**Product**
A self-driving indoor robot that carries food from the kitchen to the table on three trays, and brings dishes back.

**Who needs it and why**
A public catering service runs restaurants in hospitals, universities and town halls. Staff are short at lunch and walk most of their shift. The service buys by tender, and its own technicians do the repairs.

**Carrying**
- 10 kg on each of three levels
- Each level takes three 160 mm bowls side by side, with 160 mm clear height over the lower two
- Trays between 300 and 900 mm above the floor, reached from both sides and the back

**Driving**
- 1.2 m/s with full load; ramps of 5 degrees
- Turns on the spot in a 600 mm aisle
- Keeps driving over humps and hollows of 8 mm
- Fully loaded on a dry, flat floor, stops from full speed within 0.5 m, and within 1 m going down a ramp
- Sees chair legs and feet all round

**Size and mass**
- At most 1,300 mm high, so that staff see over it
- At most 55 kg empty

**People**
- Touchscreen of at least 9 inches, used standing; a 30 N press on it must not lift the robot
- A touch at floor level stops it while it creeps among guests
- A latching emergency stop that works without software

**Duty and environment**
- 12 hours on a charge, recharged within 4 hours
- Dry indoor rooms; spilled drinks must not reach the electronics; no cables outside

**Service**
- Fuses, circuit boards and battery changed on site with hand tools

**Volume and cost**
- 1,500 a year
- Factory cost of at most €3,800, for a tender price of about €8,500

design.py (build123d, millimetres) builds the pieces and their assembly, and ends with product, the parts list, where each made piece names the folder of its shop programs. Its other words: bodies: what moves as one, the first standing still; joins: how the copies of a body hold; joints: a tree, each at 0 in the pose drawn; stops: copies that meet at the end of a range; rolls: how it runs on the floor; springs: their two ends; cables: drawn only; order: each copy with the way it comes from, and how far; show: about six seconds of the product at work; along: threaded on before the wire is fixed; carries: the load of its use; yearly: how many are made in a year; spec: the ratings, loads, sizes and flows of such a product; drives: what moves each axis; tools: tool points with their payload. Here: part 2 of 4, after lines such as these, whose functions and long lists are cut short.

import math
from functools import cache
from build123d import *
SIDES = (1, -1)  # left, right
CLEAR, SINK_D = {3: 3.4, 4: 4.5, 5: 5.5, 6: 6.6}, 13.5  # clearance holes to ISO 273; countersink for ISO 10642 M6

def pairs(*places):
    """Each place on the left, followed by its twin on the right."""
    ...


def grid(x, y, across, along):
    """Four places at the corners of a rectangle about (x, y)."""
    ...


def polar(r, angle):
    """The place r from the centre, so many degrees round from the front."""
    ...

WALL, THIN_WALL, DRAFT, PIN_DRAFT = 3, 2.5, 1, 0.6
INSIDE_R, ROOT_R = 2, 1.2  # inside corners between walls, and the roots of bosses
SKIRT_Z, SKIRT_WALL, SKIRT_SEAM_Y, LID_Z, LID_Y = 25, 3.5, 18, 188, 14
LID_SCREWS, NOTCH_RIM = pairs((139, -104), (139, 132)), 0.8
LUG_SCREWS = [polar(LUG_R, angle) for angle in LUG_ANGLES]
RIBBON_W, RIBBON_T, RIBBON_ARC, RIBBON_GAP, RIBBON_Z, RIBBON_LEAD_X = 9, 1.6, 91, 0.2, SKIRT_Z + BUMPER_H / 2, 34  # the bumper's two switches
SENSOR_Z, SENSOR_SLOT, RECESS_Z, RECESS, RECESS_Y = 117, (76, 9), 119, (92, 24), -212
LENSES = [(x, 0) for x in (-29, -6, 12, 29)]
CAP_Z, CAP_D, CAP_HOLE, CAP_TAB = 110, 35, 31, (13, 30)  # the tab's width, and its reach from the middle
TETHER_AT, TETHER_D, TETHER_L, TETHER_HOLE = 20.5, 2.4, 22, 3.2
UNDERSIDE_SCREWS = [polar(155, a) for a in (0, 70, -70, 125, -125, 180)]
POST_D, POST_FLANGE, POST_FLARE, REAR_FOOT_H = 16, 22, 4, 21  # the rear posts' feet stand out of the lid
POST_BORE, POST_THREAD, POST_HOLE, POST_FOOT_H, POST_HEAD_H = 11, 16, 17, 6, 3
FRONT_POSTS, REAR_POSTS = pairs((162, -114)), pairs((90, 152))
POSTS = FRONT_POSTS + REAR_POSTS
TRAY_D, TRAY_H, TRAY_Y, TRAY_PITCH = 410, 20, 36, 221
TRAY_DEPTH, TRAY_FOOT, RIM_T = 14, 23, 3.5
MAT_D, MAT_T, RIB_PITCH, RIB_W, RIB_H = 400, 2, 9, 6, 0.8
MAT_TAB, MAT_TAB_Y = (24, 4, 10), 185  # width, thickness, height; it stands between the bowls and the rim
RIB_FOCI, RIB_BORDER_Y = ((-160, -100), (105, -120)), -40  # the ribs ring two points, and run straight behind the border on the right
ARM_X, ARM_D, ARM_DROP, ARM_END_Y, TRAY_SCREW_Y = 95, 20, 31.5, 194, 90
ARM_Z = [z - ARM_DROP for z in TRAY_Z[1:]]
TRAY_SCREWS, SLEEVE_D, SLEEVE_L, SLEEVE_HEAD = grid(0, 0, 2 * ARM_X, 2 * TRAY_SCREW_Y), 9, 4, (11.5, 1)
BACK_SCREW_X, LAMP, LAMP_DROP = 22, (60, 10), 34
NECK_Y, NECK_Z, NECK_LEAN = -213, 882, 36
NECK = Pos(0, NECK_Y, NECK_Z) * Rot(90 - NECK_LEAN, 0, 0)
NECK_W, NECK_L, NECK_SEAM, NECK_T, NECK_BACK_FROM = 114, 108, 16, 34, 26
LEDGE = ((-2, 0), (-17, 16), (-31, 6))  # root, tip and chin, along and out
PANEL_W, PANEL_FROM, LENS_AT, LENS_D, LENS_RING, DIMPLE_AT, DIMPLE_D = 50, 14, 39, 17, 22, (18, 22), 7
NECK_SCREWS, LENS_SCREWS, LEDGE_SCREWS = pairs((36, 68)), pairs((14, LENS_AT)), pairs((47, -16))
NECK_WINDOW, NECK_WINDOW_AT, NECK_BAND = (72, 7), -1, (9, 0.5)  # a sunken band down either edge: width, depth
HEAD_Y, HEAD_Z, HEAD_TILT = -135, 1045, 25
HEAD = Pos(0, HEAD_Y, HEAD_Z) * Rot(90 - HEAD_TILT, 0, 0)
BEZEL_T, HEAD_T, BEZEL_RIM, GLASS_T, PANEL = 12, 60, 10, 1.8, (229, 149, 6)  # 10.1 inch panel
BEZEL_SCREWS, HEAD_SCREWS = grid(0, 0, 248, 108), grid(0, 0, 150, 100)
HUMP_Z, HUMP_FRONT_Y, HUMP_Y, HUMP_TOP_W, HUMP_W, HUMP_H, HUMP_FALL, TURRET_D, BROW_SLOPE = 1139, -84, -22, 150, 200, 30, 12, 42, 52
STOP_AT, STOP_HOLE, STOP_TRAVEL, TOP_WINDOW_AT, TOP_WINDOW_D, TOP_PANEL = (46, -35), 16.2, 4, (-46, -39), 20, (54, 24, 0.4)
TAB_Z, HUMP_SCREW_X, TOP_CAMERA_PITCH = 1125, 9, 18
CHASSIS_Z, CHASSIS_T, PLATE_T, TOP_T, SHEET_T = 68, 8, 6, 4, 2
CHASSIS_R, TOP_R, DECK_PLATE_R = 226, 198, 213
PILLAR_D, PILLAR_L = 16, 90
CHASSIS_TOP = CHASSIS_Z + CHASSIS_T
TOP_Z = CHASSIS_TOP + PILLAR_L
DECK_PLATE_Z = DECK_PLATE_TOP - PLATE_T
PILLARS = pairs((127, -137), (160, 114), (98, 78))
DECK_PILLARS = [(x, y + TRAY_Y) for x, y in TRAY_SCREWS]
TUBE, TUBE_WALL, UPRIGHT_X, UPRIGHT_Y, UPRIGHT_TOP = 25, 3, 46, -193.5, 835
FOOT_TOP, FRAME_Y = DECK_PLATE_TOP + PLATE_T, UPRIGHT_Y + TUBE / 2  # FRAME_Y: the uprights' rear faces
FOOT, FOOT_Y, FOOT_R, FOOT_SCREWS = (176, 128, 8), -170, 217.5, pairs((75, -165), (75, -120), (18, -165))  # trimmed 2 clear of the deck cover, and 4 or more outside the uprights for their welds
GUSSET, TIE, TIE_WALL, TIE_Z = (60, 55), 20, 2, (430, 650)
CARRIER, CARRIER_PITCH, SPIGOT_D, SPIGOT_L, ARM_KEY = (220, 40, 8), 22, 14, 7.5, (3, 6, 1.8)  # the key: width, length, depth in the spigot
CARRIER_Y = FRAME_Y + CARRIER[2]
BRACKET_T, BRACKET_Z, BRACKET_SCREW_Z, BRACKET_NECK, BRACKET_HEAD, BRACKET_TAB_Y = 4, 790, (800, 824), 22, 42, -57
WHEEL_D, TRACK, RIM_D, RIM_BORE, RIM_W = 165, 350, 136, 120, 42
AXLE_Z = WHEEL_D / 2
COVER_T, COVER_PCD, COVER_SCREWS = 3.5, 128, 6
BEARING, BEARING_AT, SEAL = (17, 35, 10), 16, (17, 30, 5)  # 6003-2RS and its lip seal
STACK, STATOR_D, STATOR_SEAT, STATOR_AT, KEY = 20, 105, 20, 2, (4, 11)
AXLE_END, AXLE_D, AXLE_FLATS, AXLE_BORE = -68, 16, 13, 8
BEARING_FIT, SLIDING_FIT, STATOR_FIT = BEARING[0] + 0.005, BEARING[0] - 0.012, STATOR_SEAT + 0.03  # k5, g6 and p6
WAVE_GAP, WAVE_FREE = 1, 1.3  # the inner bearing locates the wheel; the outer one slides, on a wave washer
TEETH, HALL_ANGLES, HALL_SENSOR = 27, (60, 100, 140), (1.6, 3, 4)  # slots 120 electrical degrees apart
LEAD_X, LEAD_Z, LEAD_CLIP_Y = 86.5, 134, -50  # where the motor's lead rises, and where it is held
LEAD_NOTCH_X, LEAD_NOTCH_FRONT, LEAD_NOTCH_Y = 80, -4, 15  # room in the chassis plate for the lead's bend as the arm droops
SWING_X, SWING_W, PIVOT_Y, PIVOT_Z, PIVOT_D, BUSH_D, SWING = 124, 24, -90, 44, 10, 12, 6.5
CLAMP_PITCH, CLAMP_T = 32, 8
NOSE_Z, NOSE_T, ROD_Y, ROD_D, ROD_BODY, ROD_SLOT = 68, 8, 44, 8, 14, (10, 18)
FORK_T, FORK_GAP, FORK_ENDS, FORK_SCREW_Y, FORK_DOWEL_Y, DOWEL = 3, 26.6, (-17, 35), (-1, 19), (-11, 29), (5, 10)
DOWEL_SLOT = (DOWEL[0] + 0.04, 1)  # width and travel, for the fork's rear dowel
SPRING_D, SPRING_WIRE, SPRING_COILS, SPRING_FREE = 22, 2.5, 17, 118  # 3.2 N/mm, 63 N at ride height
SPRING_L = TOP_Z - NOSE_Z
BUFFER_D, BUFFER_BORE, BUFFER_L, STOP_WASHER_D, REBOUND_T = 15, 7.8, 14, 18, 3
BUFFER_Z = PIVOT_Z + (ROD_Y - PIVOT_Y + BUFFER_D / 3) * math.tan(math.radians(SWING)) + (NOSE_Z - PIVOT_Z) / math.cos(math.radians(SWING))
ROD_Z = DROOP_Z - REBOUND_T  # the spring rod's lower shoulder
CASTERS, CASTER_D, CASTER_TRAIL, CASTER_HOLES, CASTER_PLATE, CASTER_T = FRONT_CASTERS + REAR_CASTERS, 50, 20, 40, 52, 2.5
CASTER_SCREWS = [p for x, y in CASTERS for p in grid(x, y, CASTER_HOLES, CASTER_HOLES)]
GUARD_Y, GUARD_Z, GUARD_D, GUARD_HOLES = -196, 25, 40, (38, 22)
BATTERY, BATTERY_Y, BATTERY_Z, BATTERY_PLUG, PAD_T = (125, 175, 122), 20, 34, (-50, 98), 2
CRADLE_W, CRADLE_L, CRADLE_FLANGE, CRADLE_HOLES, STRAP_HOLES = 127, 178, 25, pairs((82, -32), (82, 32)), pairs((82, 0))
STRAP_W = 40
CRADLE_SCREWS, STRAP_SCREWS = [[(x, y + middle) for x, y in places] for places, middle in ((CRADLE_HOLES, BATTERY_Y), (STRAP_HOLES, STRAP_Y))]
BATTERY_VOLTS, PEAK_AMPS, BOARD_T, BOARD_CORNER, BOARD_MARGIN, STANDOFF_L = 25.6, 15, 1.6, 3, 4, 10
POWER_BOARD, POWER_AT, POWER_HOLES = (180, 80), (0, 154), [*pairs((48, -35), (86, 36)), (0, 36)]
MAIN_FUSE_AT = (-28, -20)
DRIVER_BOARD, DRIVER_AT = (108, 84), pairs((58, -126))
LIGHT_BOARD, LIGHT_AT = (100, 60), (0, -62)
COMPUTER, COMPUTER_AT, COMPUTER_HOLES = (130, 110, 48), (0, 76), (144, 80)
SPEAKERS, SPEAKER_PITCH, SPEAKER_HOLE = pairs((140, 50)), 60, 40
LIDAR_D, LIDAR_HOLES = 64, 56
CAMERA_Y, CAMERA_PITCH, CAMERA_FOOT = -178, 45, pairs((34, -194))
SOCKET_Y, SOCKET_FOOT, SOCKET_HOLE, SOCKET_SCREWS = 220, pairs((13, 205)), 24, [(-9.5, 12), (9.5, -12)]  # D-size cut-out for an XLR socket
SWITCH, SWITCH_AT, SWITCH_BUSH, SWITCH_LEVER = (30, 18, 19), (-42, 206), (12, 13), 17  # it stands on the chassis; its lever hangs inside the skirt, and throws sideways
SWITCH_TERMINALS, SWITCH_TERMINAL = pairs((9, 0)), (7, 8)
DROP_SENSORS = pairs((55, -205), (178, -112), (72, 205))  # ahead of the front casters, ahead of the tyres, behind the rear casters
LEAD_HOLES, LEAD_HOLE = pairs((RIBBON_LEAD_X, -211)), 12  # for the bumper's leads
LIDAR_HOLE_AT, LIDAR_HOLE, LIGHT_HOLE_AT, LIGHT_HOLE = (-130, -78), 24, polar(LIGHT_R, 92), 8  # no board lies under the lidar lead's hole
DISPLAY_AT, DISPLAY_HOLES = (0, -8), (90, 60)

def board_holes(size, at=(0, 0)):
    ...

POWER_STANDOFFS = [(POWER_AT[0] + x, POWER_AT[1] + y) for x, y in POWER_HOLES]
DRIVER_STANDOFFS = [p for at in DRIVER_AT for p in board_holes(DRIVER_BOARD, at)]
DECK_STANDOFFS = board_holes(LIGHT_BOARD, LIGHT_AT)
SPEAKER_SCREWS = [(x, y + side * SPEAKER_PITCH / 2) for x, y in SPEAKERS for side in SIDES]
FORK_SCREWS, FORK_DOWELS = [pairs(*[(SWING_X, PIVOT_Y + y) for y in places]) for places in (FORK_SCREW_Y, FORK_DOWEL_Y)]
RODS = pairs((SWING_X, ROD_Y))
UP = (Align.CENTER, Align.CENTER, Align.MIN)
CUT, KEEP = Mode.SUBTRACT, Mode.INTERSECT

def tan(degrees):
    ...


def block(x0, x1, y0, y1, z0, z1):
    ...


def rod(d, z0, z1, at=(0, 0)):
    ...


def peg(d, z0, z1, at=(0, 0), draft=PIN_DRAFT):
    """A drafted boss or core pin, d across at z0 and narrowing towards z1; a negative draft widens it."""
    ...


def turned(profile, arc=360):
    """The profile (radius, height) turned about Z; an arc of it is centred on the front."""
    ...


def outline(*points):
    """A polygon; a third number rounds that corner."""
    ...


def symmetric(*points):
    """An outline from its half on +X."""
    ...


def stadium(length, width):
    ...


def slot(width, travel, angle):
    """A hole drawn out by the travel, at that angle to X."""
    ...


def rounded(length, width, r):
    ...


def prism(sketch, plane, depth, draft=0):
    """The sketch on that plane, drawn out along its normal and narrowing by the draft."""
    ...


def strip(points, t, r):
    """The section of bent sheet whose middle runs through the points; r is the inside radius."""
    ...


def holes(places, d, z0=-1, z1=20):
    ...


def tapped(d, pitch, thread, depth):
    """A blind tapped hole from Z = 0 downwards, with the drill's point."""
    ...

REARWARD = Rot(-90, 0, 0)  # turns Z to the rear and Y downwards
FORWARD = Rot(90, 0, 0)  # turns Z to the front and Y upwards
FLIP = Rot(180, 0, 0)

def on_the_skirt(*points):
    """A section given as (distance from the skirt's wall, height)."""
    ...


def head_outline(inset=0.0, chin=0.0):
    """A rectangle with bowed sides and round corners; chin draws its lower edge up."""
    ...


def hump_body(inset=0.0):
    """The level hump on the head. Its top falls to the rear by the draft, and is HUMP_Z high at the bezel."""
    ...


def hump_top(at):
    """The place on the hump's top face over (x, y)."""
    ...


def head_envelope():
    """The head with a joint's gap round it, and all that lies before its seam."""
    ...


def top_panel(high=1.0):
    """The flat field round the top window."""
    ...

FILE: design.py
def make_head_top():
    tab = BRACKET_TAB_Y + BRACKET_T
    with BuildPart() as hump:
        add(hump_body())
        add([hump_body(THIN_WALL), head_envelope()], mode=CUT)
        add([REARWARD * peg(8, tab, HUMP_Y - 1, (x, -z), -PIN_DRAFT) for x, z in HUMP_SCREWS])
        fillet(hump.edges(Select.NEW), ROOT_R)
        add([REARWARD * peg(3.4, tab - 1, HUMP_Y - 4.5, (x, -z)) for x, z in HUMP_SCREWS], mode=CUT)
        add([hump_top(STOP_AT) * rod(STOP_HOLE, -5, 5), hump_top(TOP_WINDOW_AT) * rod(TOP_WINDOW_D, -5, 5), top_panel()], mode=CUT)
    return hump.part


def make_neck_window():
    with BuildPart() as window:
        extrude(stadium(NECK_WINDOW[0] - 0.1, NECK_WINDOW[1] - 0.1), amount=SHEET_T)
    return window.part


def make_top_window():
    with BuildPart() as window:
        Cylinder(TOP_WINDOW_D / 2 - 0.05, SHEET_T, align=UP)
    return window.part


# ---------------------------------------------------------------- trays


def tray_wells(grow=0.0):
    return [peg(12 + grow, SLEEVE_L - TRAY_FOOT - grow / 2, -TRAY_DEPTH + 1, at, -2) for at in TRAY_SCREWS]


def make_tray():
    """The top of its rim is Z = 0."""
    r, under = TRAY_D / 2, -TRAY_DEPTH - WALL
    with BuildPart() as tray:
        add(turned([(0, -TRAY_DEPTH), (r - RIM_T - 0.8, -TRAY_DEPTH, 0.5), (r - RIM_T - 0.3, 0, 1.2), (r - 0.5, 0, 1.2), (r, -TRAY_H), (r - WALL, -TRAY_H), (r - WALL - 0.2, under), (0, under)]))
        rib = symmetric((0.8, -TRAY_H), (1, under + 1))  # ribs
        add([Rot(0, 0, 15 + 30 * k) * prism(rib, Plane.XZ.offset(50), r - 52) for k in range(12)])
        add([turned([(ring - 1, under + 1), (ring - 0.8, -TRAY_H), (ring + 0.8, -TRAY_H), (ring + 1, under + 1)]) for ring in (50, 105, 160)])
        add([peg(17, -TRAY_FOOT, under + 1, at, -2) for at in TRAY_SCREWS])  # feet
        add(tray_wells() + holes(TRAY_SCREWS, SLEEVE_D - 0.08, -30), mode=CUT)
    return tray.part


def ringed_ribs(focus, x0, x1, y1):
    """Ribs round a point, between X x0 and x1 and ahead of Y y1."""
    with BuildSketch() as ribs:
        with Locations(focus):
            for k in range(40, 0, -1):
                Circle(k * RIB_PITCH + RIB_W)
                Circle(k * RIB_PITCH, mode=CUT)
        add(outline((x0, -MAT_D), (x1, -MAT_D), (x1, y1), (x0, y1)), mode=KEEP)
    return ribs.sketch


def make_mat():
    """A tab at the rear lifts it out of the tray's closed rim."""
    gap, (width, thick, high) = (RIB_PITCH - RIB_W) / 2, MAT_TAB
    with BuildPart() as mat:
        with BuildSketch():
            Circle(MAT_D / 2)
        extrude(amount=MAT_T)
        with BuildSketch(Plane.XY.offset(MAT_T)):
            add([ringed_ribs(RIB_FOCI[0], -MAT_D, -gap, RIB_BORDER_Y - gap), ringed_ribs(RIB_FOCI[1], gap, MAT_D, MAT_D)])
            with Locations(*[(-gap, RIB_BORDER_Y + gap + k * RIB_PITCH) for k in range(26)]):
                Rectangle(MAT_D, RIB_W, align=(Align.MAX, Align.MIN))
            Circle(MAT_D / 2 - 4, mode=KEEP)
        extrude(amount=RIB_H)
        add(prism(Pos(0, MAT_TAB_Y) * rounded(width, thick, 1.5), Plane.XY.offset(MAT_T - 0.5), high + 0.5, 2))
    return mat.part


# ---------------------------------------------------------------- frame

SIDEWAYS = Plane.YZ  # sketches seen from the left: X to the rear, Y up
CHASSIS_TAPS = {
    3: POWER_STANDOFFS + DRIVER_STANDOFFS, 4: CAMERA_FOOT + SOCKET_FOOT + LUG_SCREWS + grid(0, GUARD_Y, *GUARD_HOLES),
    5: CASTER_SCREWS + CRADLE_SCREWS + STRAP_SCREWS, 6: FORK_SCREWS, 8: DROP_SENSORS,
}
TOP_TAPS = {3: LID_SCREWS}
DECK_TAPS = {3: DECK_STANDOFFS + SPEAKER_SCREWS, 4: UNDERSIDE_SCREWS + grid(*COMPUTER_AT, *COMPUTER_HOLES), 6: FOOT_SCREWS}


def tapped_through(taps):
    return [hole for d, places in taps.items() for hole in holes(places, d)]


def make_chassis_plate():
    tyre_x, wheel_y, hub_x, hub_y, arm_x = TRACK / 2 - 25, WHEEL_D / 2 + 8, TRACK / 2 - 31, RIM_D / 2 + 6, SWING_X - 16
    fork, nose = PIVOT_Y + FORK_ENDS[1] + 2, ROD_Y + 20
    notch = [(arm_x, LEAD_NOTCH_Y, 3), (LEAD_NOTCH_X, LEAD_NOTCH_Y, 5), (LEAD_NOTCH_X, LEAD_NOTCH_FRONT, 5), (arm_x, -LEAD_NOTCH_Y, 3)]
    bay = [
        (240, -wheel_y), (240, wheel_y), (tyre_x, wheel_y, 4), (hub_x, hub_y), (hub_x, nose, 3), (arm_x, nose, 5), *notch,
        (arm_x, fork, 5), (hub_x, fork, 3), (hub_x, -hub_y), (tyre_x, -wheel_y, 4),
    ]
    with BuildPart() as plate:
        with BuildSketch():
            Circle(CHASSIS_R)
            with Locations((0, BATTERY_Y)):
                RectangleRounded(CRADLE_W + 1, CRADLE_L + 2, 3, mode=CUT)  # the battery comes in from below
            for side in SIDES:
                add(outline(*[(side * p[0], *p[1:]) for p in bay]), mode=CUT)
        extrude(amount=CHASSIS_T)
        add(holes(PILLARS, CLEAR[6]) + holes(LEAD_HOLES, LEAD_HOLE) + holes([SWITCH_AT], SWITCH_BUSH[0] + 0.4) + holes(FORK_DOWELS, DOWEL[0]) + tapped_through(CHASSIS_TAPS), mode=CUT)
    return plate.part


def make_top_plate():
    with BuildPart() as plate:
        with BuildSketch():
            with Locations((0, LID_Y)):
                Circle(TOP_R)
            for (x, y), r in zip(FRONT_POSTS + PILLARS[:2], (13, 13, 11, 11)):  # ears
                with Locations(Pos(x, y) * Rot(0, 0, math.degrees(math.atan2(y, x))) * Pos(-12, 0)):
                    SlotCenterToCenter(24, 2 * r)
            with Locations(*pairs((TRACK / 2 + 18, 0))):
                RectangleRounded(90, 100, 8, mode=CUT)  # room for the tyres to rise
        extrude(amount=TOP_T)
        add(holes(PILLARS + RODS, CLEAR[6]) + holes(POSTS, POST_HOLE) + holes([LIDAR_HOLE_AT], LIDAR_HOLE), mode=CUT)
        add(holes(grid(0, 0, LIDAR_HOLES, LIDAR_HOLES), CLEAR[4]) + tapped_through(TOP_TAPS), mode=CUT)
    return plate.part


def make_deck_plate():
    with BuildPart() as plate:
        Cylinder(DECK_PLATE_R, PLATE_T, align=UP)
        add(holes(POSTS, POST_HOLE) + holes(SPEAKERS, SPEAKER_HOLE) + holes([LIGHT_HOLE_AT], LIGHT_HOLE) + tapped_through(DECK_TAPS), mode=CUT)
        with Locations(*[Pos(*at) * FLIP for at in DECK_PILLARS]):
            CounterSinkHole(CLEAR[6] / 2, SINK_D / 2, counter_sink_angle=90)
    return plate.part


PILLAR_TAP, PILLAR_CHAMFER = (6, 1, 15, 20), 0.5


def make_pillar():
    with BuildPart() as pillar:
        Cylinder(PILLAR_D / 2, PILLAR_L, align=UP)
        chamfer(pillar.edges().filter_by(GeomType.CIRCLE), PILLAR_CHAMFER)
        add([end * tapped(*PILLAR_TAP) for end in (FLIP, Pos(0, 0, PILLAR_L))], mode=CUT)
    return pillar.part


POST_L, POST_ENDS = DECK_PLATE_Z - TOP_Z - TOP_T, 16
POST_FLATS = (19, 2, 10)  # across, from, to


def threaded_end(d, end_d, end_l, place, way):
    """Half of a stud's end, from the bar to its tip; the shoulder lies at place."""
    return [(r, place + way * z) for r, z in ((d / 2, -0.2), (d / 2 - 0.2, 0), (end_d / 2, 0), (end_d / 2, end_l - 0.7), (end_d / 2 - 0.7, end_l))]


def spanner_flats(across, z0, z1):
    return [block(-20, 20, *sorted((way * across / 2, way * 20)), z0, z1) for way in SIDES]


POST_HALVES = [threaded_end(POST_FLANGE, POST_THREAD, POST_ENDS, 0, -1)[::-1], threaded_end(POST_FLANGE, POST_THREAD, POST_ENDS, POST_L, 1)]


def post_waist(foot):
    """From the top of a foot so high to the upper flange."""
    head = POST_L - POST_HEAD_H
    return [(POST_FLANGE / 2, foot), (POST_D / 2, foot + POST_FLARE), (POST_D / 2, head - POST_FLARE), (POST_FLANGE / 2, head)]


def post(foot):
    """Hollow, for the cables that cross the lidar's gap with their plugs on. M16 x 1 at both ends: the nuts take 35 N m, and flanges and nuts bear on bare steel."""
    with BuildPart() as part:
        add(turned([(POST_BORE / 2, -POST_ENDS), *POST_HALVES[0], *post_waist(foot), *POST_HALVES[1], (POST_BORE / 2, POST_L + POST_ENDS)]))
        add(spanner_flats(*POST_FLATS), mode=CUT)
    return part.part


def make_post():
    return post(POST_FOOT_H)


def make_rear_post():
    return post(REAR_FOOT_H)


def make_column_foot():
    with BuildPart() as foot:
        with BuildSketch():
            with Locations((0, FOOT_Y)):
                RectangleRounded(*FOOT)
            Circle(FOOT_R, mode=KEEP)
        extrude(amount=PLATE_T)
        add(holes(FOOT_SCREWS, CLEAR[6]), mode=CUT)
    return foot.part


UPRIGHT_L = UPRIGHT_TOP - FOOT_TOP
UPRIGHT_HOLES = [(z + side * CARRIER_PITCH / 2 - FOOT_TOP, CLEAR[6]) for z in ARM_Z for side in SIDES] + [(z - FOOT_TOP, CLEAR[4]) for z in BRACKET_SCREW_Z]
ACCESS_D, VENT_D, TUBE_CORNER = 12, 4, 1.5  # corner radius in walls


def square_tube(size, wall, length):
    with BuildPart() as tube:
        with BuildSketch():
            RectangleRounded(size, size, TUBE_CORNER * wall)
            RectangleRounded(size - 2 * wall, size - 2 * wall, (TUBE_CORNER - 1) * wall, mode=CUT)
        extrude(amount=length)
    return tube.part


def make_upright():
    """Screws pass its front wall through access holes, and bear on its rear wall."""
    with BuildPart() as upright:
        add(square_tube(TUBE, TUBE_WALL, UPRIGHT_L))
        add([REARWARD * rod(size, 0, way * TUBE, (0, -z)) for z, d in UPRIGHT_HOLES for size, way in ((d, 1), (ACCESS_D, -1))], mode=CUT)
    return upright.part


TIE_L = 2 * UPRIGHT_X - TUBE


def make_cross_tube():
    with BuildPart() as tube:
        add(square_tube(TIE, TIE_WALL, TIE_L))
        add(REARWARD * rod(VENT_D, 0, TIE, (0, -TIE_L / 2)), mode=CUT)  # vent for welding
    return tube.part


def make_gusset():
    length, height = GUSSET
    with BuildPart() as gusset:
        extrude(outline((6, 0), (length, 0), (length, 8), (8, height), (0, height), (0, 6)), amount=PLATE_T)
    return gusset.part


CARRIER_TAPS = {6: grid(0, 0, 2 * UPRIGHT_X, CARRIER_PITCH), 4: pairs((BACK_SCREW_X, 0))}


KEYWAY_TO = SPIGOT_D / 2 + ARM_KEY[0] - ARM_KEY[2] + 0.2


def carrier_blank():
    (length, height, t), outer = CARRIER, UPRIGHT_X + TUBE / 2
    half = [(BACK_SCREW_X + 4, -12), (UPRIGHT_X - 12, -height / 2), (outer, -height / 2), (length / 2, -14, 8)]
    with BuildPart() as plate:
        extrude(symmetric(*half, *[(x, -y, *r) for x, y, *r in reversed(half)]), amount=t)
        add(tapped_through(CARRIER_TAPS) + holes(pairs((ARM_X, 0)), SPIGOT_D), mode=CUT)
    return plate.part


def make_carrier_plate():
    """Its keyways point to -Y, and turn the arms' flats upwards."""
    with BuildPart() as plate:
        add(carrier_blank())
        add([block(x - ARM_KEY[0] / 2, x + ARM_KEY[0] / 2, -KEYWAY_TO, 0, -1, 20) for x, _ in pairs((ARM_X, 0))], mode=CUT)
    return plate.part


ARM_L = ARM_END_Y - CARRIER_Y
ARM_SEATS, ARM_SEAT_W, ARM_SEAT_AT = [TRAY_Y + side * TRAY_SCREW_Y - CARRIER_Y for side in SIDES], 20, ARM_DROP - TRAY_FOOT
ARM_PROFILE = [(SPIGOT_D / 2 - 0.53, -SPIGOT_L), (SPIGOT_D / 2 - 0.03, 0.5 - SPIGOT_L), (SPIGOT_D / 2 - 0.03, 0), (ARM_D / 2 - 0.3, 0), (ARM_D / 2, 0.3), (ARM_D / 2, ARM_L - 0.5), (ARM_D / 2 - 0.5, ARM_L)]
ARM_ROOT_TAP, ARM_TIP_TAP = (8, 1.25, 24, 30), (5, 0.8, 12, 16)
ARM_KEY_SEAT = Plane((0, ARM_KEY[2] - SPIGOT_D / 2, -0.5 - ARM_KEY[1] / 2), x_dir=(0, 0, 1), z_dir=(0, -1, 0))


def make_tray_arm():
    """Along Z from its shoulder; the tray's feet stand on two flats that face -Y."""
    with BuildPart() as arm:
        add(turned([(0, -SPIGOT_L), *ARM_PROFILE, (0, ARM_L)]))
        add([Pos(0, 0, -SPIGOT_L) * FLIP * tapped(*ARM_ROOT_TAP), Pos(0, 0, ARM_L) * tapped(*ARM_TIP_TAP)], mode=CUT)
        add(prism(stadium(ARM_KEY[1], ARM_KEY[0]), ARM_KEY_SEAT, 3), mode=CUT)  # keyway
        for z in ARM_SEATS:
            add([block(-ARM_D, ARM_D, -ARM_D, -ARM_SEAT_AT, z - ARM_SEAT_W / 2, z + ARM_SEAT_W / 2), FORWARD * rod(6, -ARM_D, ARM_D, (0, z))], mode=CUT)
    return arm.part


def crossing(a, b):
    """Where two lines cross, each given as (y, z, degrees leaning back from upright)."""
    z = (b[0] - a[0] + a[1] * tan(a[2]) - b[1] * tan(b[2])) / (tan(a[2]) - tan(b[2]))
    return a[0] + (z - a[1]) * tan(a[2]), z


def bracket_line():
    """The middle of the head bracket's sheet: up the frame, through the neck, behind the screen, into the hump."""
    half = BRACKET_T / 2
    neck, head = (NECK * Pos(0, 0, -BRACKET_NECK - half)).position, (HEAD * Pos(0, 0, -BRACKET_HEAD - half)).position
    legs = [(FRAME_Y + half, 0, 0), (neck.Y, neck.Z, NECK_LEAN), (head.Y, head.Z, HEAD_TILT), (BRACKET_TAB_Y + half, 0, 0)]
    return [(FRAME_Y + half, BRACKET_Z), *[crossing(a, b) for a, b in zip(legs, legs[1:])], (BRACKET_TAB_Y + half, TAB_Z + 8)]


BRACKET_TAPS = [(side * UPRIGHT_X, z) for z in BRACKET_SCREW_Z for side in SIDES]
TOP_CAMERA_SCREWS = [(TOP_WINDOW_AT[0] + side * TOP_CAMERA_PITCH / 2, TAB_Z) for side in SIDES]
HUMP_SCREWS = pairs((HUMP_SCREW_X, TAB_Z))

def make_head_bracket():
    neck_half, tab = NECK_W / 2 - 9, (TOP_WINDOW_AT[0] - 18, 20)
    with BuildPart() as bracket:
        add(prism(strip(bracket_line(), BRACKET_T, 7.5), SIDEWAYS.offset(-84), 168))
        for side in SIDES:
            for place, corners in (
                (FORWARD, [(UPRIGHT_X + TUBE / 2, 700), (UPRIGHT_X + TUBE / 2, UPRIGHT_TOP + 3), (neck_half, UPRIGHT_TOP + 18), (neck_half, 940), (100, 940), (100, 700)]),
                (HEAD, [(neck_half, -130), (neck_half, -62, 3), (100, -62), (100, -130)]),
                (HEAD, [(abs(tab[side > 0]), 130), (abs(tab[side > 0]), 62, 3), (100, 62), (100, 130)]),
            ):
                add(place * prism(outline(*[(side * p[0], *p[1:]) for p in corners]), Plane.XY.offset(-200), 400), mode=CUT)
        add([FORWARD * rod(d, 0, 200, at) for d, places in ((4, BRACKET_TAPS), (CLEAR[3], TOP_CAMERA_SCREWS), (CLEAR[4], HUMP_SCREWS)) for at in places], mode=CUT)
        add([NECK * hole for hole in holes(NECK_SCREWS, CLEAR[4], -40)], mode=CUT)
        add([HEAD * hole for hole in holes(HEAD_SCREWS, 4, -60) + holes(grid(*DISPLAY_AT, *DISPLAY_HOLES), 4, -60)], mode=CUT)
        add(HEAD * prism(Pos(*DISPLAY_AT) * rounded(64, 64, 10), Plane.XY, -60), mode=CUT)  # air for the display computer
    return bracket.part


def make_battery_cradle():
    """Its floor's underside is Z = 0; it hangs under the chassis plate."""
    t, wall, top = SHEET_T, CRADLE_W / 2 + SHEET_T / 2, CHASSIS_Z - (BATTERY_Z - PAD_T - SHEET_T)
    section = [(-wall - CRADLE_FLANGE, top - t / 2), (-wall, top - t / 2), (-wall, t / 2), (wall, t / 2), (wall, top - t / 2), (wall + CRADLE_FLANGE, top - t / 2)]
    end = CRADLE_L / 2 + t / 2
    with BuildPart() as cradle:
        add(prism(strip(section, t, t), Plane.XZ.offset(-45), 90))
        add(prism(strip([(-end, 22), (-end, t / 2), (end, t / 2), (end, 22)], t, t), SIDEWAYS.offset(-40), 80))
        add(holes(CRADLE_HOLES, CLEAR[5], 0, 60), mode=CUT)
    return cradle.part


STRAP_H = BATTERY_Z + BATTERY[2] + PAD_T + SHEET_T - CHASSIS_TOP


def make_battery_strap():
    t, wall = SHEET_T, CRADLE_W / 2 + SHEET_T / 2
    section = [(-wall - CRADLE_FLANGE, t / 2), (-wall, t / 2), (-wall, STRAP_H - t / 2), (wall, STRAP_H - t / 2), (wall, t / 2), (wall + CRADLE_FLANGE, t / 2)]
    with BuildPart() as strap:
        add(prism(strip(section, t, t), Plane.XZ.offset(-STRAP_W / 2), STRAP_W))
        add(holes(STRAP_HOLES, CLEAR[5]), mode=CUT)
    return strap.part


PAD, PAD_CORNER, PAD_FREE = (BATTERY[0] - 10, 38), 4, 3


def make_battery_pad():
    """Foam, squeezed by a third."""
    with BuildPart() as pad:
        extrude(rounded(*PAD, PAD_CORNER), amount=PAD_FREE)
    return pad.part


def angle_bracket(width, foot, height):
    """An angle of sheet: its upright leg's outer face is Y = 0, and its foot points to -Y."""
    t = SHEET_T
    return prism(strip([(-foot, t / 2), (-t / 2, t / 2), (-t / 2, height)], t, t), SIDEWAYS.offset(-width / 2), width)


def make_camera_bracket():
    with BuildPart() as bracket:
        add(angle_bracket(84, 26, SENSOR_Z + 10 - CHASSIS_TOP))
        add(holes([(x, y - CAMERA_Y - SHEET_T) for x, y in CAMERA_FOOT], CLEAR[4]), mode=CUT)
        add([FORWARD * hole for hole in holes(pairs((CAMERA_PITCH / 2, SENSOR_Z - CHASSIS_TOP)), CLEAR[3], -1, 5)], mode=CUT)
    return bracket.part


def make_socket_bracket():
    z = CAP_Z - CHASSIS_TOP
    with BuildPart() as bracket:
        add(angle_bracket(40, 23, z + 19))
        add(holes([(x, y - SOCKET_Y) for x, y in SOCKET_FOOT], CLEAR[4]), mode=CUT)
        cut_out = [rod(SOCKET_HOLE, -1, 5, (0, z)), *holes([(x, z - y) for x, y in SOCKET_SCREWS], CLEAR[3], -1, 5)]
        add([FORWARD * hole for hole in (*cut_out, rod(6.5, -1, 5, (0, z - TETHER_AT - 0.5)))], mode=CUT)  # the last one clears the cap's tether
    return bracket.part


def circuit_board(size, places):
    with BuildPart() as board:
        extrude(rounded(*size, BOARD_CORNER), amount=BOARD_T)
        add(holes(places, 3.2), mode=CUT)
    return board.part


def make_power_board():
    with BuildPart() as board:
        add(circuit_board(POWER_BOARD, POWER_HOLES))
        add(holes([MAIN_FUSE_AT], 2.4), mode=CUT)  # for the fuse holder's peg
    return board.part


def make_motor_driver():
    return circuit_board(DRIVER_BOARD, board_holes(DRIVER_BOARD))


def make_light_board():
    return circuit_board(LIGHT_BOARD, board_holes(LIGHT_BOARD))


# ---------------------------------------------------------------- suspension

FORK_H = CHASSIS_Z - PIVOT_Z


def make_pivot_fork():
    """Its back, Z = 0, bears on the chassis plate's underside, where two dowels, one in a hole and one in a slot, set the wheel straight; its origin lies over the pivot."""
    t, ear, (front, rear) = FORK_T, FORK_GAP / 2 + FORK_T / 2, FORK_ENDS
    with BuildPart() as fork:
        add(prism(strip([(-ear, 50), (-ear, t / 2), (ear, t / 2), (ear, 50)], t, t), Plane.XZ.offset(-50), 100))
        add(prism(outline((front, -1), (rear, -1), (rear, 13, 4), (12, FORK_H + 12, 11), (front, FORK_H + 12, 11)), SIDEWAYS.offset(-30), 60), mode=KEEP)
        add(holes([(0, y) for y in FORK_SCREW_Y], CLEAR[6], -1, 5) + [rod(DOWEL[0] + 0.02, -1, 5, (0, FORK_DOWEL_Y[0]))], mode=CUT)
        add(prism(Pos(0, FORK_DOWEL_Y[1]) * slot(*DOWEL_SLOT, 90), Plane.XY, t), mode=CUT)
        add(SIDEWAYS * rod(PIVOT_D, -30, 30, (0, FORK_H)), mode=CUT)
    return fork.part


# The swing arm's origin is its pivot
SWING_AXLE, SWING_ROD, SWING_DRAFT, SWING_STOCK = (-PIVOT_Y, AXLE_Z - PIVOT_Z), ROD_Y - PIVOT_Y, 2, 1.5
CLAMP_Z, CLAMP_GAP = SWING_AXLE[1] + AXLE_FLATS / 2, 0.2  # the clamp plate bears on the axle's upper flat, clear of the arm
NOSE_TOP, NOSE_ROOT, NOSE_TIP = NOSE_Z - PIVOT_Z, SWING_ROD - 14, SWING_ROD + 14
AXLE_SEAT, CLAMP_TAP, BOSS_R, WEB = AXLE_D + 0.1, (6, 1, 14, 19), 13, 10


def swing_arm_casting():
    """The arm as cast, parted at X = 0, with stock on both sides: pivot boss, axle block and the spring's nose."""
    axle, head, half = SWING_AXLE[0], CLAMP_Z - CLAMP_GAP + SWING_STOCK, SWING_W / 2 + SWING_STOCK
    nose_top, nose_low = NOSE_TOP + SWING_STOCK, NOSE_TOP - NOSE_T - SWING_STOCK
    side = outline(
        (NOSE_TIP, nose_top, 3), (NOSE_TIP, nose_low, 3), (NOSE_ROOT, nose_low, 10), (axle - 24, -BOSS_R, 30), (-BOSS_R, -BOSS_R, BOSS_R - 1), (-BOSS_R, BOSS_R, BOSS_R - 1),
        (axle - 29, BOSS_R, 6), (axle - 25, head, 3), (axle + 25, head, 3), (axle + 27, nose_top, 2),
    )
    pocket = outline((axle + 12, 19, 3), (axle + 12, 11, 3), (axle - 20, -4, 3), (axle - 20, 19, 3))
    with BuildPart() as casting:
        for way in SIDES:
            add(prism(side, SIDEWAYS, way * half, SWING_DRAFT))
        for way in SIDES:
            add(prism(pocket, SIDEWAYS.offset(way * half), -way * (half - WEB / 2), 5), mode=CUT)
        fillet([e for e in casting.edges() if abs(abs(e.center().X) - WEB / 2) < 1e-3], 1.5)
    return casting.part


def make_swing_arm():
    axle, half, face = SWING_AXLE[0], AXLE_SEAT / 2, CLAMP_Z - CLAMP_GAP
    with BuildPart() as arm:
        add(swing_arm_casting())
        add(block(-SWING_W / 2, SWING_W / 2, -50, 200, -50, face), mode=KEEP)  # faces for the bushes, the axle's shoulders and the clamp
        add(block(-20, 20, axle - half, axle + half, CLAMP_Z - AXLE_FLATS, 60), mode=CUT)  # seat of the axle
        add([Pos(0, axle + way * CLAMP_PITCH / 2, face) * tapped(*CLAMP_TAP) for way in SIDES], mode=CUT)
        add([block(-20, 20, NOSE_ROOT, 200, *z) for z in ((NOSE_TOP, 40), (-20, NOSE_TOP - NOSE_T))], mode=CUT)  # seats of spring and rebound washer
        add([prism(Pos(0, SWING_ROD) * Rot(0, 0, 90) * stadium(*ROD_SLOT[::-1]), Plane.XY, 30), SIDEWAYS * rod(BUSH_D, -20, 20)], mode=CUT)
    return arm.part


CLAMP_HOLES = [(0, way * CLAMP_PITCH / 2) for way in SIDES]


def make_axle_clamp():
    """Its screws take 5 N m."""
    with BuildPart() as clamp:
        extrude(rounded(SWING_W, CLAMP_PITCH + 18, 4), amount=CLAMP_T)
        add(holes(CLAMP_HOLES, CLEAR[6]), mode=CUT)
    return clamp.part


PIN_GRIP = FORK_GAP + 2 * FORK_T + 0.3
PIN_GROOVE, PIN_L, PIN_HEAD = (8, 1.05), PIN_GRIP + 4, (14, 3)
PIN_PROFILE = [(PIN_HEAD[0] / 2 - 0.5, -PIN_HEAD[1]), (PIN_HEAD[0] / 2, 0.5 - PIN_HEAD[1]), (PIN_HEAD[0] / 2, 0), (PIVOT_D / 2 - 0.025, 0), (PIVOT_D / 2 - 0.025, PIN_L - 0.8), (PIVOT_D / 2 - 0.825, PIN_L)]


def make_pivot_pin():
    with BuildPart() as pin:
        add(turned([(0, -PIN_HEAD[1]), *PIN_PROFILE, (0, PIN_L)]))
        add(ring(PIN_GROOVE[0], 2 * PIVOT_D, PIN_GRIP, PIN_GRIP + PIN_GROOVE[1]), mode=CUT)  # for a DIN 6799 clip
    return pin.part


ROD_L, ROD_ENDS, ROD_STEP = TOP_Z - ROD_Z, 13, BUFFER_Z + BUFFER_L - ROD_Z
ROD_FLATS = (12, ROD_L - 14, ROD_L - 4)
ROD_HALVES = [threaded_end(ROD_BODY, 6, ROD_ENDS, 0, -1)[::-1], threaded_end(ROD_BODY, 6, ROD_ENDS, ROD_L, 1)]
ROD_SHANK = [(ROD_D / 2 - 0.2, 0), (ROD_D / 2, 0.2), (ROD_D / 2, ROD_STEP), (ROD_BODY / 2 - 0.5, ROD_STEP), (ROD_BODY / 2, ROD_STEP + 0.5)]


def make_spring_rod():
    """M6 at both ends; its step backs the buffer."""
    with BuildPart() as guide:
        add(turned([(0, -ROD_ENDS), *ROD_HALVES[0][:3], *ROD_SHANK, *ROD_HALVES[1], (0, ROD_L + ROD_ENDS)]))
        add(spanner_flats(*ROD_FLATS), mode=CUT)
    return guide.part


def ring(inside, outside, z0, z1):
    return turned([(inside / 2, z0), (outside / 2, z0), (outside / 2, z1), (inside / 2, z1)])


def make_buffer():
    with BuildPart() as buffer:
        add(ring(BUFFER_BORE, BUFFER_D, 0, BUFFER_L))
    return buffer.part


def make_spring():
    with BuildPart() as spring:
        add(ring(SPRING_D - 2 * SPRING_WIRE, SPRING_D, 0, SPRING_L))
    return spring.part


# ---------------------------------------------------------------- hub motor; Z points outwards from the wheel's middle

BEARING_END = BEARING_AT + BEARING[2]
FLATS_AT = [SWING_X - TRACK / 2 + way * (SWING_W / 2 + 0.15) for way in SIDES]
KEY_AT, KEY_DEPTH, LEAD_SLOT, LEAD_AT, LEAD_FLOOR, AXLE_DRILL = 8.5, 2.5, (8, 17), -7, 1, 66
WAVE_AT = BEARING_AT - WAVE_GAP
AXLE_PROFILE = [
    (AXLE_D / 2 - 0.5, AXLE_END), (AXLE_D / 2, AXLE_END + 0.5), (AXLE_D / 2, -33.5), (BEARING_FIT / 2, -32.5), (BEARING_FIT / 2, -BEARING_AT), (11, -BEARING_AT),
    (11, STATOR_AT), (STATOR_FIT / 2, STATOR_AT), (STATOR_FIT / 2, WAVE_AT - 0.5), (STATOR_SEAT / 2 - 0.5, WAVE_AT),
    (SLIDING_FIT / 2, WAVE_AT), (SLIDING_FIT / 2, BEARING_END - 0.6), (BEARING[0] / 2 - 0.6, BEARING_END),
]


def make_hub_axle():
    with BuildPart() as axle:
        bore, floor = AXLE_BORE / 2, AXLE_END + AXLE_DRILL
        add(turned([(0, floor + bore * tan(31)), (bore, floor), (bore, AXLE_END), *AXLE_PROFILE, (0, BEARING_END)]))
        add(spanner_flats(AXLE_FLATS, *sorted(FLATS_AT)), mode=CUT)  # flats for the clamp
        for z, (width, length), floor in ((KEY_AT, KEY, STATOR_SEAT / 2 - KEY_DEPTH), (LEAD_AT, LEAD_SLOT, LEAD_FLOOR)):  # keyway, way out for the lead
            with BuildSketch(Plane.ZX.offset(floor)):
                with Locations((z, 0)):
                    SlotOverall(length, width)
            extrude(amount=20, mode=CUT)
    return axle.part


COVER_HOLES = [polar(COVER_PCD / 2, 360 * k / COVER_SCREWS) for k in range(COVER_SCREWS)]
RIM_SHOULDER, RIM_SPIGOT, RIM_TAP = 116, 3, (3, 0.5, 9, 12)
RIM_INSIDE = [(RIM_BORE / 2 + 0.5, RIM_W / 2), (RIM_BORE / 2, RIM_W / 2 - 0.5), (RIM_BORE / 2, -STACK / 2 - 1), (RIM_SHOULDER / 2, -STACK / 2 - 1),
              (RIM_SHOULDER / 2, RIM_SPIGOT - RIM_W / 2), (RIM_BORE / 2, RIM_SPIGOT - RIM_W / 2), (RIM_BORE / 2, 0.5 - RIM_W / 2), (RIM_BORE / 2 + 0.5, -RIM_W / 2)]


def make_hub_rim():
    with BuildPart() as rim:
        add(turned([(RIM_D / 2, -RIM_W / 2), (RIM_D / 2, RIM_W / 2), *RIM_INSIDE]))
        add([face * Pos(*at, RIM_W / 2) * tapped(*RIM_TAP) for face in (Rot(), FLIP) for at in COVER_HOLES], mode=CUT)
    return rim.part


def make_tyre():
    r, half = WHEEL_D / 2, RIM_W / 2
    with BuildPart() as tyre:
        add(turned([(RIM_D / 2, -half), (RIM_D / 2 + 2, -half), (r, 1 - half, 7), (r, half - 1, 7), (RIM_D / 2 + 2, half), (RIM_D / 2, half)]))
    return tyre.part


SEAT_FROM, SEAT_TO, BOSS_D = BEARING_AT - RIM_W / 2, BEARING_END - RIM_W / 2, 43
COVER_H = SEAT_TO + SEAL[2] + 0.5
COVER_FACES = [(RIM_D / 2, 0), (RIM_BORE / 2 - 0.02, 0), (RIM_BORE / 2 - 0.02, -1.9), (RIM_BORE / 2 - 0.62, -2.5)]
SEAT_R = BEARING[1] / 2 - 0.01  # N7
COVER_BORES = [(SEAT_R + 0.5, SEAT_FROM), (SEAT_R, SEAT_FROM + 0.5), (SEAT_R, SEAT_TO), (SEAL[1] / 2, SEAT_TO), (SEAL[1] / 2, COVER_H)]


def hub_cover_casting():
    """As die-cast, with stock on the flange, the spigot and the bores; Z = 0 is the face that will bear on the rim."""
    r, spigot, boss, seat, seal = RIM_D / 2, RIM_BORE / 2, BOSS_D / 2, BEARING[1] / 2, SEAL[1] / 2
    return turned([
        (r, -0.5), (r - 0.2, COVER_T), (boss, COVER_T, 1.5), (boss - 0.3, COVER_H), (seal - 0.8, COVER_H), (seal - 0.5, SEAT_TO - 0.5), (seat - 0.9, SEAT_TO - 0.5, 0.6), (seat - 0.4, SEAT_FROM),
        (boss - 0.3, SEAT_FROM), (boss, 0, 1.5), (spigot - 3.5, 0, 1), (spigot - 3.2, -2.5), (spigot + 0.4, -2.5), (spigot + 0.6, -0.5, 0.6),
    ])


def make_hub_cover():
    with BuildPart() as cover:
        add(hub_cover_casting())
        add(turned([(RIM_D, 0), *COVER_FACES[1:], (COVER_FACES[-1][0], -5), (RIM_D, -5)]), mode=CUT)  # flange and spigot
        add(turned([(0, SEAT_FROM), *COVER_BORES, (0, COVER_H)]), mode=CUT)  # seats of bearing and seal
        add(holes(COVER_HOLES, CLEAR[3], -5), mode=CUT)
    return cover.part


# ---------------------------------------------------------------- bought parts

HEADS = {  # across and high
    "ISO4762": {3: (5.5, 3), 4: (7, 4), 5: (8.5, 5), 6: (10, 6), 8: (13, 8)},
    "ISO7380": {3: (5.7, 1.65), 4: (7.6, 2.2), 5: (9.5, 2.75), 6: (10.5, 3.3)},
    "ISO10642": {6: (13.4, 3.7)},
    "TAPPING": {2.2: (4.2, 1.8), 2.9: (5.5, 2.4), 3.5: (6.6, 2.9), 4.2: (8, 3.5)},
}


@cache
def make_screw(name):
    """A standard screw by its name, such as "ISO4762 M6x16"; a tapping screw's cross recess is drawn as a socket"""
    kind, size = name.split()
    d, length = map(float, size.lstrip("M").split("x"))
    across, high = HEADS[kind][d]
    r, tip = across / 2, 0.8 * d if kind == "TAPPING" else 0.12 * d
    head = {
        "ISO4762": [(d / 2, 0), (r, 0), (r, 0.9 * high), (0.9 * r, high)],
        "ISO7380": [(d / 2, 0), (r, 0), (r, 0.15 * high), (0.9 * r, 0.4 * high), (0.42 * r, high)],
        "ISO10642": [(d / 2, -high), (r, 0)],
        "TAPPING": [(d / 2, 0), (r, 0), (r, 0.58 * high), (0.65 * r, high)],
    }[kind]
    with BuildPart() as screw:
        add(turned([(0, -length), (0.1 * d if kind == "TAPPING" else d / 2 - tip, -length), (d / 2, tip - length), *head, (0, head[-1][1])]))
        with BuildSketch(Plane.XY.offset(head[-1][1])):
            RegularPolygon(0.38 * d, 6)
        extrude(amount=-0.55 * high, mode=CUT)
    return screw.part


def make_nut(d, flats, high, collar=0.0):
    with BuildPart() as nut:
        with BuildSketch():
            RegularPolygon(flats / 2, 6, major_radius=False)
        extrude(amount=high)
        if collar:
            add(peg(0.94 * flats, high, high + collar, draft=20))
        add(rod(d, -1, high + collar + 1), mode=CUT)
    return nut.part


def make_washer(inside, outside, t):
    with BuildPart() as washer:
        add(ring(inside, outside, 0, t))
    return washer.part


def make_wave_washer():
    """Three waves in 0.3 strip, at their free height."""
    t, steps = 0.3, range(0, 360, 15)
    rims = [Edge.make_spline([Vector(*polar(r, a), (WAVE_FREE - t) * math.sin(math.radians(1.5 * a)) ** 2) for a in steps], periodic=True) for r in (BEARING[0] / 2 + 0.15, 11)]
    with BuildPart() as washer:
        add(Solid.extrude(Face.make_surface_from_curves(*rims), (0, 0, t)))
    return washer.part


def make_pin_clip():
    with BuildPart() as clip:
        add(ring(PIN_GROOVE[0], 16, 0, 1))
        add(block(0, 10, -3.3, 3.3, -1, 2), mode=CUT)
    return clip.part


def make_standoff():
    with BuildPart() as standoff:
        add(make_nut(3, 5.5, STANDOFF_L))
        add(rod(3, -5, STANDOFF_L - 7))
    return standoff.part


def make_dowel():
    d, length = DOWEL
    with BuildPart() as dowel:
        Cylinder(d / 2, length, align=UP)
        chamfer(dowel.edges().filter_by(GeomType.CIRCLE), 0.5)
    return dowel.part


def make_bush():
    with BuildPart() as bush:
        add(turned([(PIVOT_D / 2 + 0.015, 1), (9, 1), (9, 0), (BUSH_D / 2, 0), (BUSH_D / 2, -7.5), (BUSH_D / 2 - 0.4, -8), (PIVOT_D / 2 + 0.015, -8)]))
    return bush.part


def make_key(width, length):
    with BuildPart() as key:
        extrude(stadium(length, width + 0.02), amount=width)  # tight in its P9 keyway
    return key.part


def make_bearing_ring(inside, outside):
    middle = BEARING[2] / 2
    with BuildPart() as race:
        add(ring(inside, outside, 0, BEARING[2]))
        if inside == BEARING[0]:
            add(ring(outside - 1, 24.4, middle - 2, middle + 2))
        else:
            add(ring(inside - 1, 24.9, middle - 2.03, middle + 2.03), mode=CUT)
    return race.part


def make_seal():
    """A lip seal; its lip runs on the axle."""
    d, outside, width = SEAL
    with BuildPart() as seal:
        add(turned([(outside / 2, 0), (outside / 2, width), (d / 2 + 1, width), (d / 2, 1), (d / 2 + 1.5, 0.5), (d / 2 + 2.2, width - 1.2), (outside / 2 - 1.5, width - 1.2), (outside / 2 - 1.5, 0)]))
    return seal.part


def make_grommet(hole, bore, length):
    """Its flange lies on Z = 0."""
    with BuildPart() as grommet:
        add(turned([(bore / 2, -length), (hole / 2 - 0.3, -length), (hole / 2 + 0.2, 1 - length), (hole / 2 + 0.2, 0), (hole / 2 + 2, 0), (hole / 2 + 1.5, 1.2), (bore / 2, 1.2)]))
    return grommet.part


def make_snap_grommet(hole, bore, grip):
    """Its flange lies on Z = 0, and four barbed fingers catch under the plate."""
    r = hole / 2 - 0.15
    with BuildPart() as grommet:
        add(turned([(bore / 2, -grip - 3), (r - 0.3, -grip - 3), (r + 0.55, -grip - 0.5), (r + 0.55, -grip - 0.1), (r, -grip - 0.1), (r, 0), (r + 2, 0), (r + 1.5, 1.2), (bore / 2, 1.2)]))
        add([Rot(0, 0, turn) * block(-hole, hole, -0.6, 0.6, -grip - 4, 0) for turn in (0, 90)], mode=CUT)
    return grommet.part


def make_lead_clip():
    """It hangs from its adhesive pad on Z = 0."""
    drop = TOP_Z - LEAD_Z
    with BuildPart() as clip:
        add([block(-8, 8, -8, 8, -1.5, 0), block(-2, 2, -3, 3, 4 - drop, 0), Pos(0, 0, -drop) * FORWARD * ring(6, 10, -3, 3)])
    return clip.part


def make_harness_clamp():
    """Its adhesive back is Y = 0; the cables run upright through it."""
    with BuildPart() as clamp:
        add(block(-32, 32, -6.2, 0, -6, 6))
        add(block(-30.5, 30.5, -5, -1, -7, 7), mode=CUT)
    return clamp.part


def make_tray_sleeve():
    """Takes the screw's preload off the tray's foot."""
    with BuildPart() as sleeve:
        add([ring(CLEAR[6], SLEEVE_D, 0, SLEEVE_L), ring(CLEAR[6], SLEEVE_HEAD[0], SLEEVE_L, SLEEVE_L + SLEEVE_HEAD[1])])
    return sleeve.part


def make_hub_plug():
    with BuildPart() as plug:
        add(rod(SEAL[1], 0, SEAL[2]))
        add(rod(SEAL[1] - 3, 0, SEAL[2] - 1.2), mode=CUT)
    return plug.part


LEAD_END = (20, -2)  # where the motor's lead ends on the stator: radius, and along the axle


def hall_sensors(play=0.0):
    """Each lies in the mouth of a slot, facing the magnets."""
    t, width, length = HALL_SENSOR
    return [Rot(0, 0, angle) * block(STATOR_D / 2 - t - 0.2, STATOR_D / 2 - 0.2 + 10 * play, -width / 2 - play, width / 2 + play, -STACK / 2 - 4, length - STACK / 2) for angle in HALL_ANGLES]


def make_hall_board():
    """It is bonded on the ends of the coils; the slots set its sensors' angle."""
    with BuildPart() as board:
        add(Rot(0, 0, 90 + HALL_ANGLES[1]) * turned([(44, -STACK / 2 - 4.5), (STATOR_D / 2, -STACK / 2 - 4.5), (STATOR_D / 2, -STACK / 2 - 3.5), (44, -STACK / 2 - 3.5)], 90))
        add(hall_sensors())
    return board.part


def make_stator():
    """Wound teeth on a dished spider, with a keyed bore and the terminal of the lead."""
    with BuildPart() as stator:
        add(turned([(STATOR_SEAT / 2, STATOR_AT), (29, STATOR_AT), (29, -STACK / 2), (35, -STACK / 2), (35, STACK / 2), (29, STACK / 2), (29, 6), (15, 6), (15, 15), (STATOR_SEAT / 2, 15)]))
        with PolarLocations(42, TEETH):
            Box(15, 7.4, STACK + 7)  # coils
        add(ring(STATOR_D - 7, STATOR_D, -STACK / 2, STACK / 2))  # tooth tips
        add(hall_sensors(0.1), mode=CUT)
        add(block(-7, 7, LEAD_END[0], 27, -9, 3))
        add(block(-KEY[0] / 2 - 0.01, KEY[0] / 2 + 0.01, 0, STATOR_SEAT / 2 + 1.8, -5, 20), mode=CUT)
    return stator.part


def make_rotor_ring():
    """A steel yoke with 30 magnets."""
    with BuildPart() as rotor:
        add(ring(112, RIM_BORE - 0.06, -STACK / 2 - 1, STACK / 2 + 1))
        with PolarLocations(STATOR_D / 2 + 2.4, 30):
            Box(3.6, 10, STACK)
    return rotor.part


def make_encoder_head():
    """The read head, on a post that stands on the stator's spider."""
    with BuildPart() as head:
        add(block(-10, 10, -26.5, -18, -15.2, -12.9))
        add(block(-6, 6, -26, -20, -13, 2))
    return head.part


def make_encoder_ring():
    with BuildPart() as magnet:
        add(turned([(BOSS_D / 2 - 0.26, SEAT_FROM), (26, SEAT_FROM), (26, SEAT_FROM + 3), (BOSS_D / 2 - 0.08, SEAT_FROM + 3)]))
    return magnet.part


def make_caster_plate():
    """The fixed part of a swivel caster, with its upper race and king pin; its origin is on the floor."""
    with BuildPart() as plate:
        extrude(Plane.XY.offset(CHASSIS_Z) * rounded(CASTER_PLATE, CASTER_PLATE, 5), amount=-CASTER_T)
        add([rod(40, 60, CHASSIS_Z - 1), rod(10, 53, 60), rod(16, 51, 53.45)])
        add(holes(grid(0, 0, CASTER_HOLES, CASTER_HOLES), CLEAR[5], 60, 80), mode=CUT)
    return plate.part


def wheel_fork(outline_, d):
    """Two legs and the axle between them."""
    with BuildPart() as legs:
        for x in (-11.5, 9.5):
            add(prism(outline_, SIDEWAYS.offset(x), 2))
        add(SIDEWAYS * rod(6, -13, 13, d))
    return legs.part


def make_caster_fork():
    y, z = CASTER_TRAIL, CASTER_D / 2
    with BuildPart() as fork:
        add(wheel_fork(outline((-15, 55), (15, 55), (y + 9, z - 3, 6), (y - 4, z - 12, 6)), (y, z)))
        add(ring(10.1, 40, 53.5, 59.95))
    return fork.part


def make_small_wheel(d):
    with BuildPart() as wheel:
        add(turned([(3.04, -9.3), (7, -9.3), (8, -6), (d / 2 - 7, -6), (d / 2 - 6, -9), (d / 2, -9, 5), (d / 2, 9, 5), (d / 2 - 6, 9), (d / 2 - 7, 6), (8, 6), (7, 9.3), (3.04, 9.3)]))
    return wheel.part


def make_guard_fork():
    with BuildPart() as fork:
        extrude(Plane.XY.offset(CHASSIS_Z) * rounded(GUARD_HOLES[0] + 10, GUARD_HOLES[1] + 10, 4), amount=-SHEET_T)
        add(wheel_fork(outline((-15, CHASSIS_Z - 1), (15, CHASSIS_Z - 1), (7, GUARD_Z - 7, 5), (-7, GUARD_Z - 7, 5)), (0, GUARD_Z)))
        add(holes(grid(0, 0, *GUARD_HOLES), CLEAR[4], 60, 80), mode=CUT)
    return fork.part


def cased(size, r):
    """A case with rounded upright edges, standing on Z = 0."""
    with BuildPart() as case:
        extrude(rounded(*size[:2], r), amount=size[2])
    return case.part


def make_battery():
    with BuildPart() as battery:
        add(cased(BATTERY, 6))
        fillet(battery.edges().group_by(Axis.Z)[-1], 3)
        add(block(BATTERY_PLUG[0] - 7, BATTERY_PLUG[0] + 18, BATTERY[1] / 2 - 22, BATTERY[1] / 2 + 1, BATTERY_PLUG[1] - 10, BATTERY_PLUG[1] + 10), mode=CUT)  # recess of the plugs
    return battery.part


def make_lidar():
    with BuildPart() as lidar:
        add(cased((70, 70, 10), 7))
        add(turned([(0, 10), (LIDAR_D / 2, 10), (LIDAR_D / 2, 30), (LIDAR_D / 2 - 1, 31), (LIDAR_D / 2 - 2, 46, 3), (0, 46)]))
        add(holes(grid(0, 0, LIDAR_HOLES, LIDAR_HOLES), 4, 0, 8), mode=CUT)
    return lidar.part


def make_base_camera():
    """Its back is Z = 0."""
    with BuildPart() as camera:
        extrude(stadium(90, 25), amount=25)
        add(holes(LENSES, 8, 24, 26) + holes(pairs((CAMERA_PITCH / 2, 0)), 3, 0, 6), mode=CUT)
    return camera.part


def make_neck_camera():
    """In the neck's frame; it looks out along -Y."""
    chin = LEDGE[2][0]
    with BuildPart() as camera:
        add(block(-41, 41, chin + 5, chin + 21, -13, 3))
        add(block(-51, 51, chin + 10, chin + 20, -6, -4))
        add([FORWARD * rod(5, -chin - 6, -chin - 4, (x, NECK_WINDOW_AT)) for x in (-27, 0, 27)])
        add(holes(LEDGE_SCREWS, 3.2, -10), mode=CUT)
    return camera.part


def make_fisheye():
    """The front of its board is Z = 0."""
    with BuildPart() as camera:
        add(block(-17, 17, -12, 12, -1.6, 0))
        with BuildSketch(Plane.XZ):
            with BuildLine():
                Polyline((0, 12.5), (0, 0), (7, 0), (7, 7), (LENS_D / 2 - 0.3, 7), (LENS_D / 2 - 0.3, 11), (6, 11))
                RadiusArc((6, 11), (0, 12.5), -13)
            make_face()
        revolve(axis=Axis.Z)
        add(holes([(x, 0) for x, y in LENS_SCREWS], 2.5, -5), mode=CUT)
    return camera.part


def make_top_camera():
    """Its front is Y = 0, and its screws lie at Z = 0."""
    y = TOP_WINDOW_AT[1] - BRACKET_TAB_Y - BRACKET_T
    with BuildPart() as camera:
        add([block(-14, 14, 0, 2 * y - 2, -9, 5), rod(14, 5, 9, (0, y))])
        add([REARWARD * hole for hole in holes(pairs((TOP_CAMERA_PITCH / 2, 0)), 3, 0, 6)], mode=CUT)
    return camera.part


def make_touchscreen():
    """Cover glass with the panel bonded behind it; the glass's back is Z = 0."""
    with BuildPart() as screen:
        extrude(head_outline(BEZEL_RIM + 0.4), amount=GLASS_T)
        add(block(-PANEL[0] / 2, PANEL[0] / 2, -PANEL[1] / 2, PANEL[1] / 2, -PANEL[2], 0))
    return screen.part


def make_display_computer():
    """A board on four spacers, with its sink and sockets; it stands on Z = 0."""
    places = grid(0, 0, *DISPLAY_HOLES)
    with BuildPart() as computer:
        add([block(-50, 50, -35, 35, 5, 6.6), *holes(places, 7.5, 0, 5), block(-36, 36, -35, -21, 6, 18), block(-36, 36, 25, 35, 6, 14)])
        with Locations((0, 2, 6.6)):
            with GridLocations(5, 1, 8, 1):
                Box(2, 36, 11, align=UP)
        add(holes(places, 3, 0, 7), mode=CUT)
    return computer.part


def make_navigation_computer():
    with BuildPart() as computer:
        add([cased(COMPUTER, 4), cased((COMPUTER_HOLES[0] + 12, COMPUTER_HOLES[1] + 16, 2), 4)])
        with Locations((0, 0, COMPUTER[2])):
            with GridLocations(9, 1, 13, 1):
                Box(5, COMPUTER[1], 20, mode=CUT)  # fins
        add(holes(grid(0, 0, *COMPUTER_HOLES), CLEAR[4]), mode=CUT)
    return computer.part


def make_speaker():
    with BuildPart() as speaker:
        add(turned([(0, 8), (20, 0), (25, 0), (25, 4), (15, 12), (15, 21), (0, 21)]))
        add(Rot(0, 0, 90) * prism(stadium(SPEAKER_PITCH + 9, 12), Plane.XY, 2) - rod(44, -1, 5))
        add(holes([(0, way * SPEAKER_PITCH / 2) for way in SIDES], CLEAR[3]), mode=CUT)
    return speaker.part


def make_panel_part(flange, bush, body):
    """A switch or socket for a round hole: flange (across, high) on Z = 0, then its threaded bush and its body, each (across, long)."""
    with BuildPart() as part:
        add(turned([(0, flange[1]), (flange[0] / 2 - 0.6, flange[1]), (flange[0] / 2, flange[1] - 0.6), (flange[0] / 2, 0), (bush[0] / 2, 0), (bush[0] / 2, -bush[1]), (body[0] / 2, -bush[1]), (body[0] / 2, -bush[1] - body[1]), (0, -bush[1] - body[1])]))
    return part.part

def make_main_switch():
    """A toggle switch; its body stands on Z = 0, with two booted screw terminals on top, and its lever points down."""
    d, length = SWITCH_BUSH
    with BuildPart() as switch:
        add([cased(SWITCH, 2), rod(d, -length, 0), Pos(0, 0, 3 - length) * Rot(0, 8, 0) * peg(5.5, -SWITCH_LEVER - 3, 0, draft=3)])
        add(holes(SWITCH_TERMINALS, SWITCH_TERMINAL[0], 0, SWITCH[2] + SWITCH_TERMINAL[1]))
    return switch.part


def make_charging_socket():
    """The plug is pushed in, and pulls straight out. The face of its flange is Z = 0."""
    with BuildPart() as socket:
        extrude(rounded(26, 31, 3.5), amount=-4)
        add([rod(SOCKET_HOLE - 0.4, 0, 3), rod(21, -21, 0)])
        add([ring(16, 19.4, -14, 4), *holes([polar(4, angle) for angle in (0, 90, -90)], 2.4, -12, 4), *holes(SOCKET_SCREWS, 3, -5, 1)], mode=CUT)
    return socket.part


def make_bumper_switch():
    """As it lies on the skirt, centred on the front."""
    low, high = RIBBON_Z - RIBBON_W / 2, RIBBON_Z + RIBBON_W / 2
    with BuildPart() as switch:
        add(turned(on_the_skirt((0, low), (RIBBON_T, low), (RIBBON_T, high), (0, high)), RIBBON_ARC))
    return switch.part


STOP_COLLAR, STOP_H, STOP_STEM, STOP_FLUTES = 9, 21, 20, 10
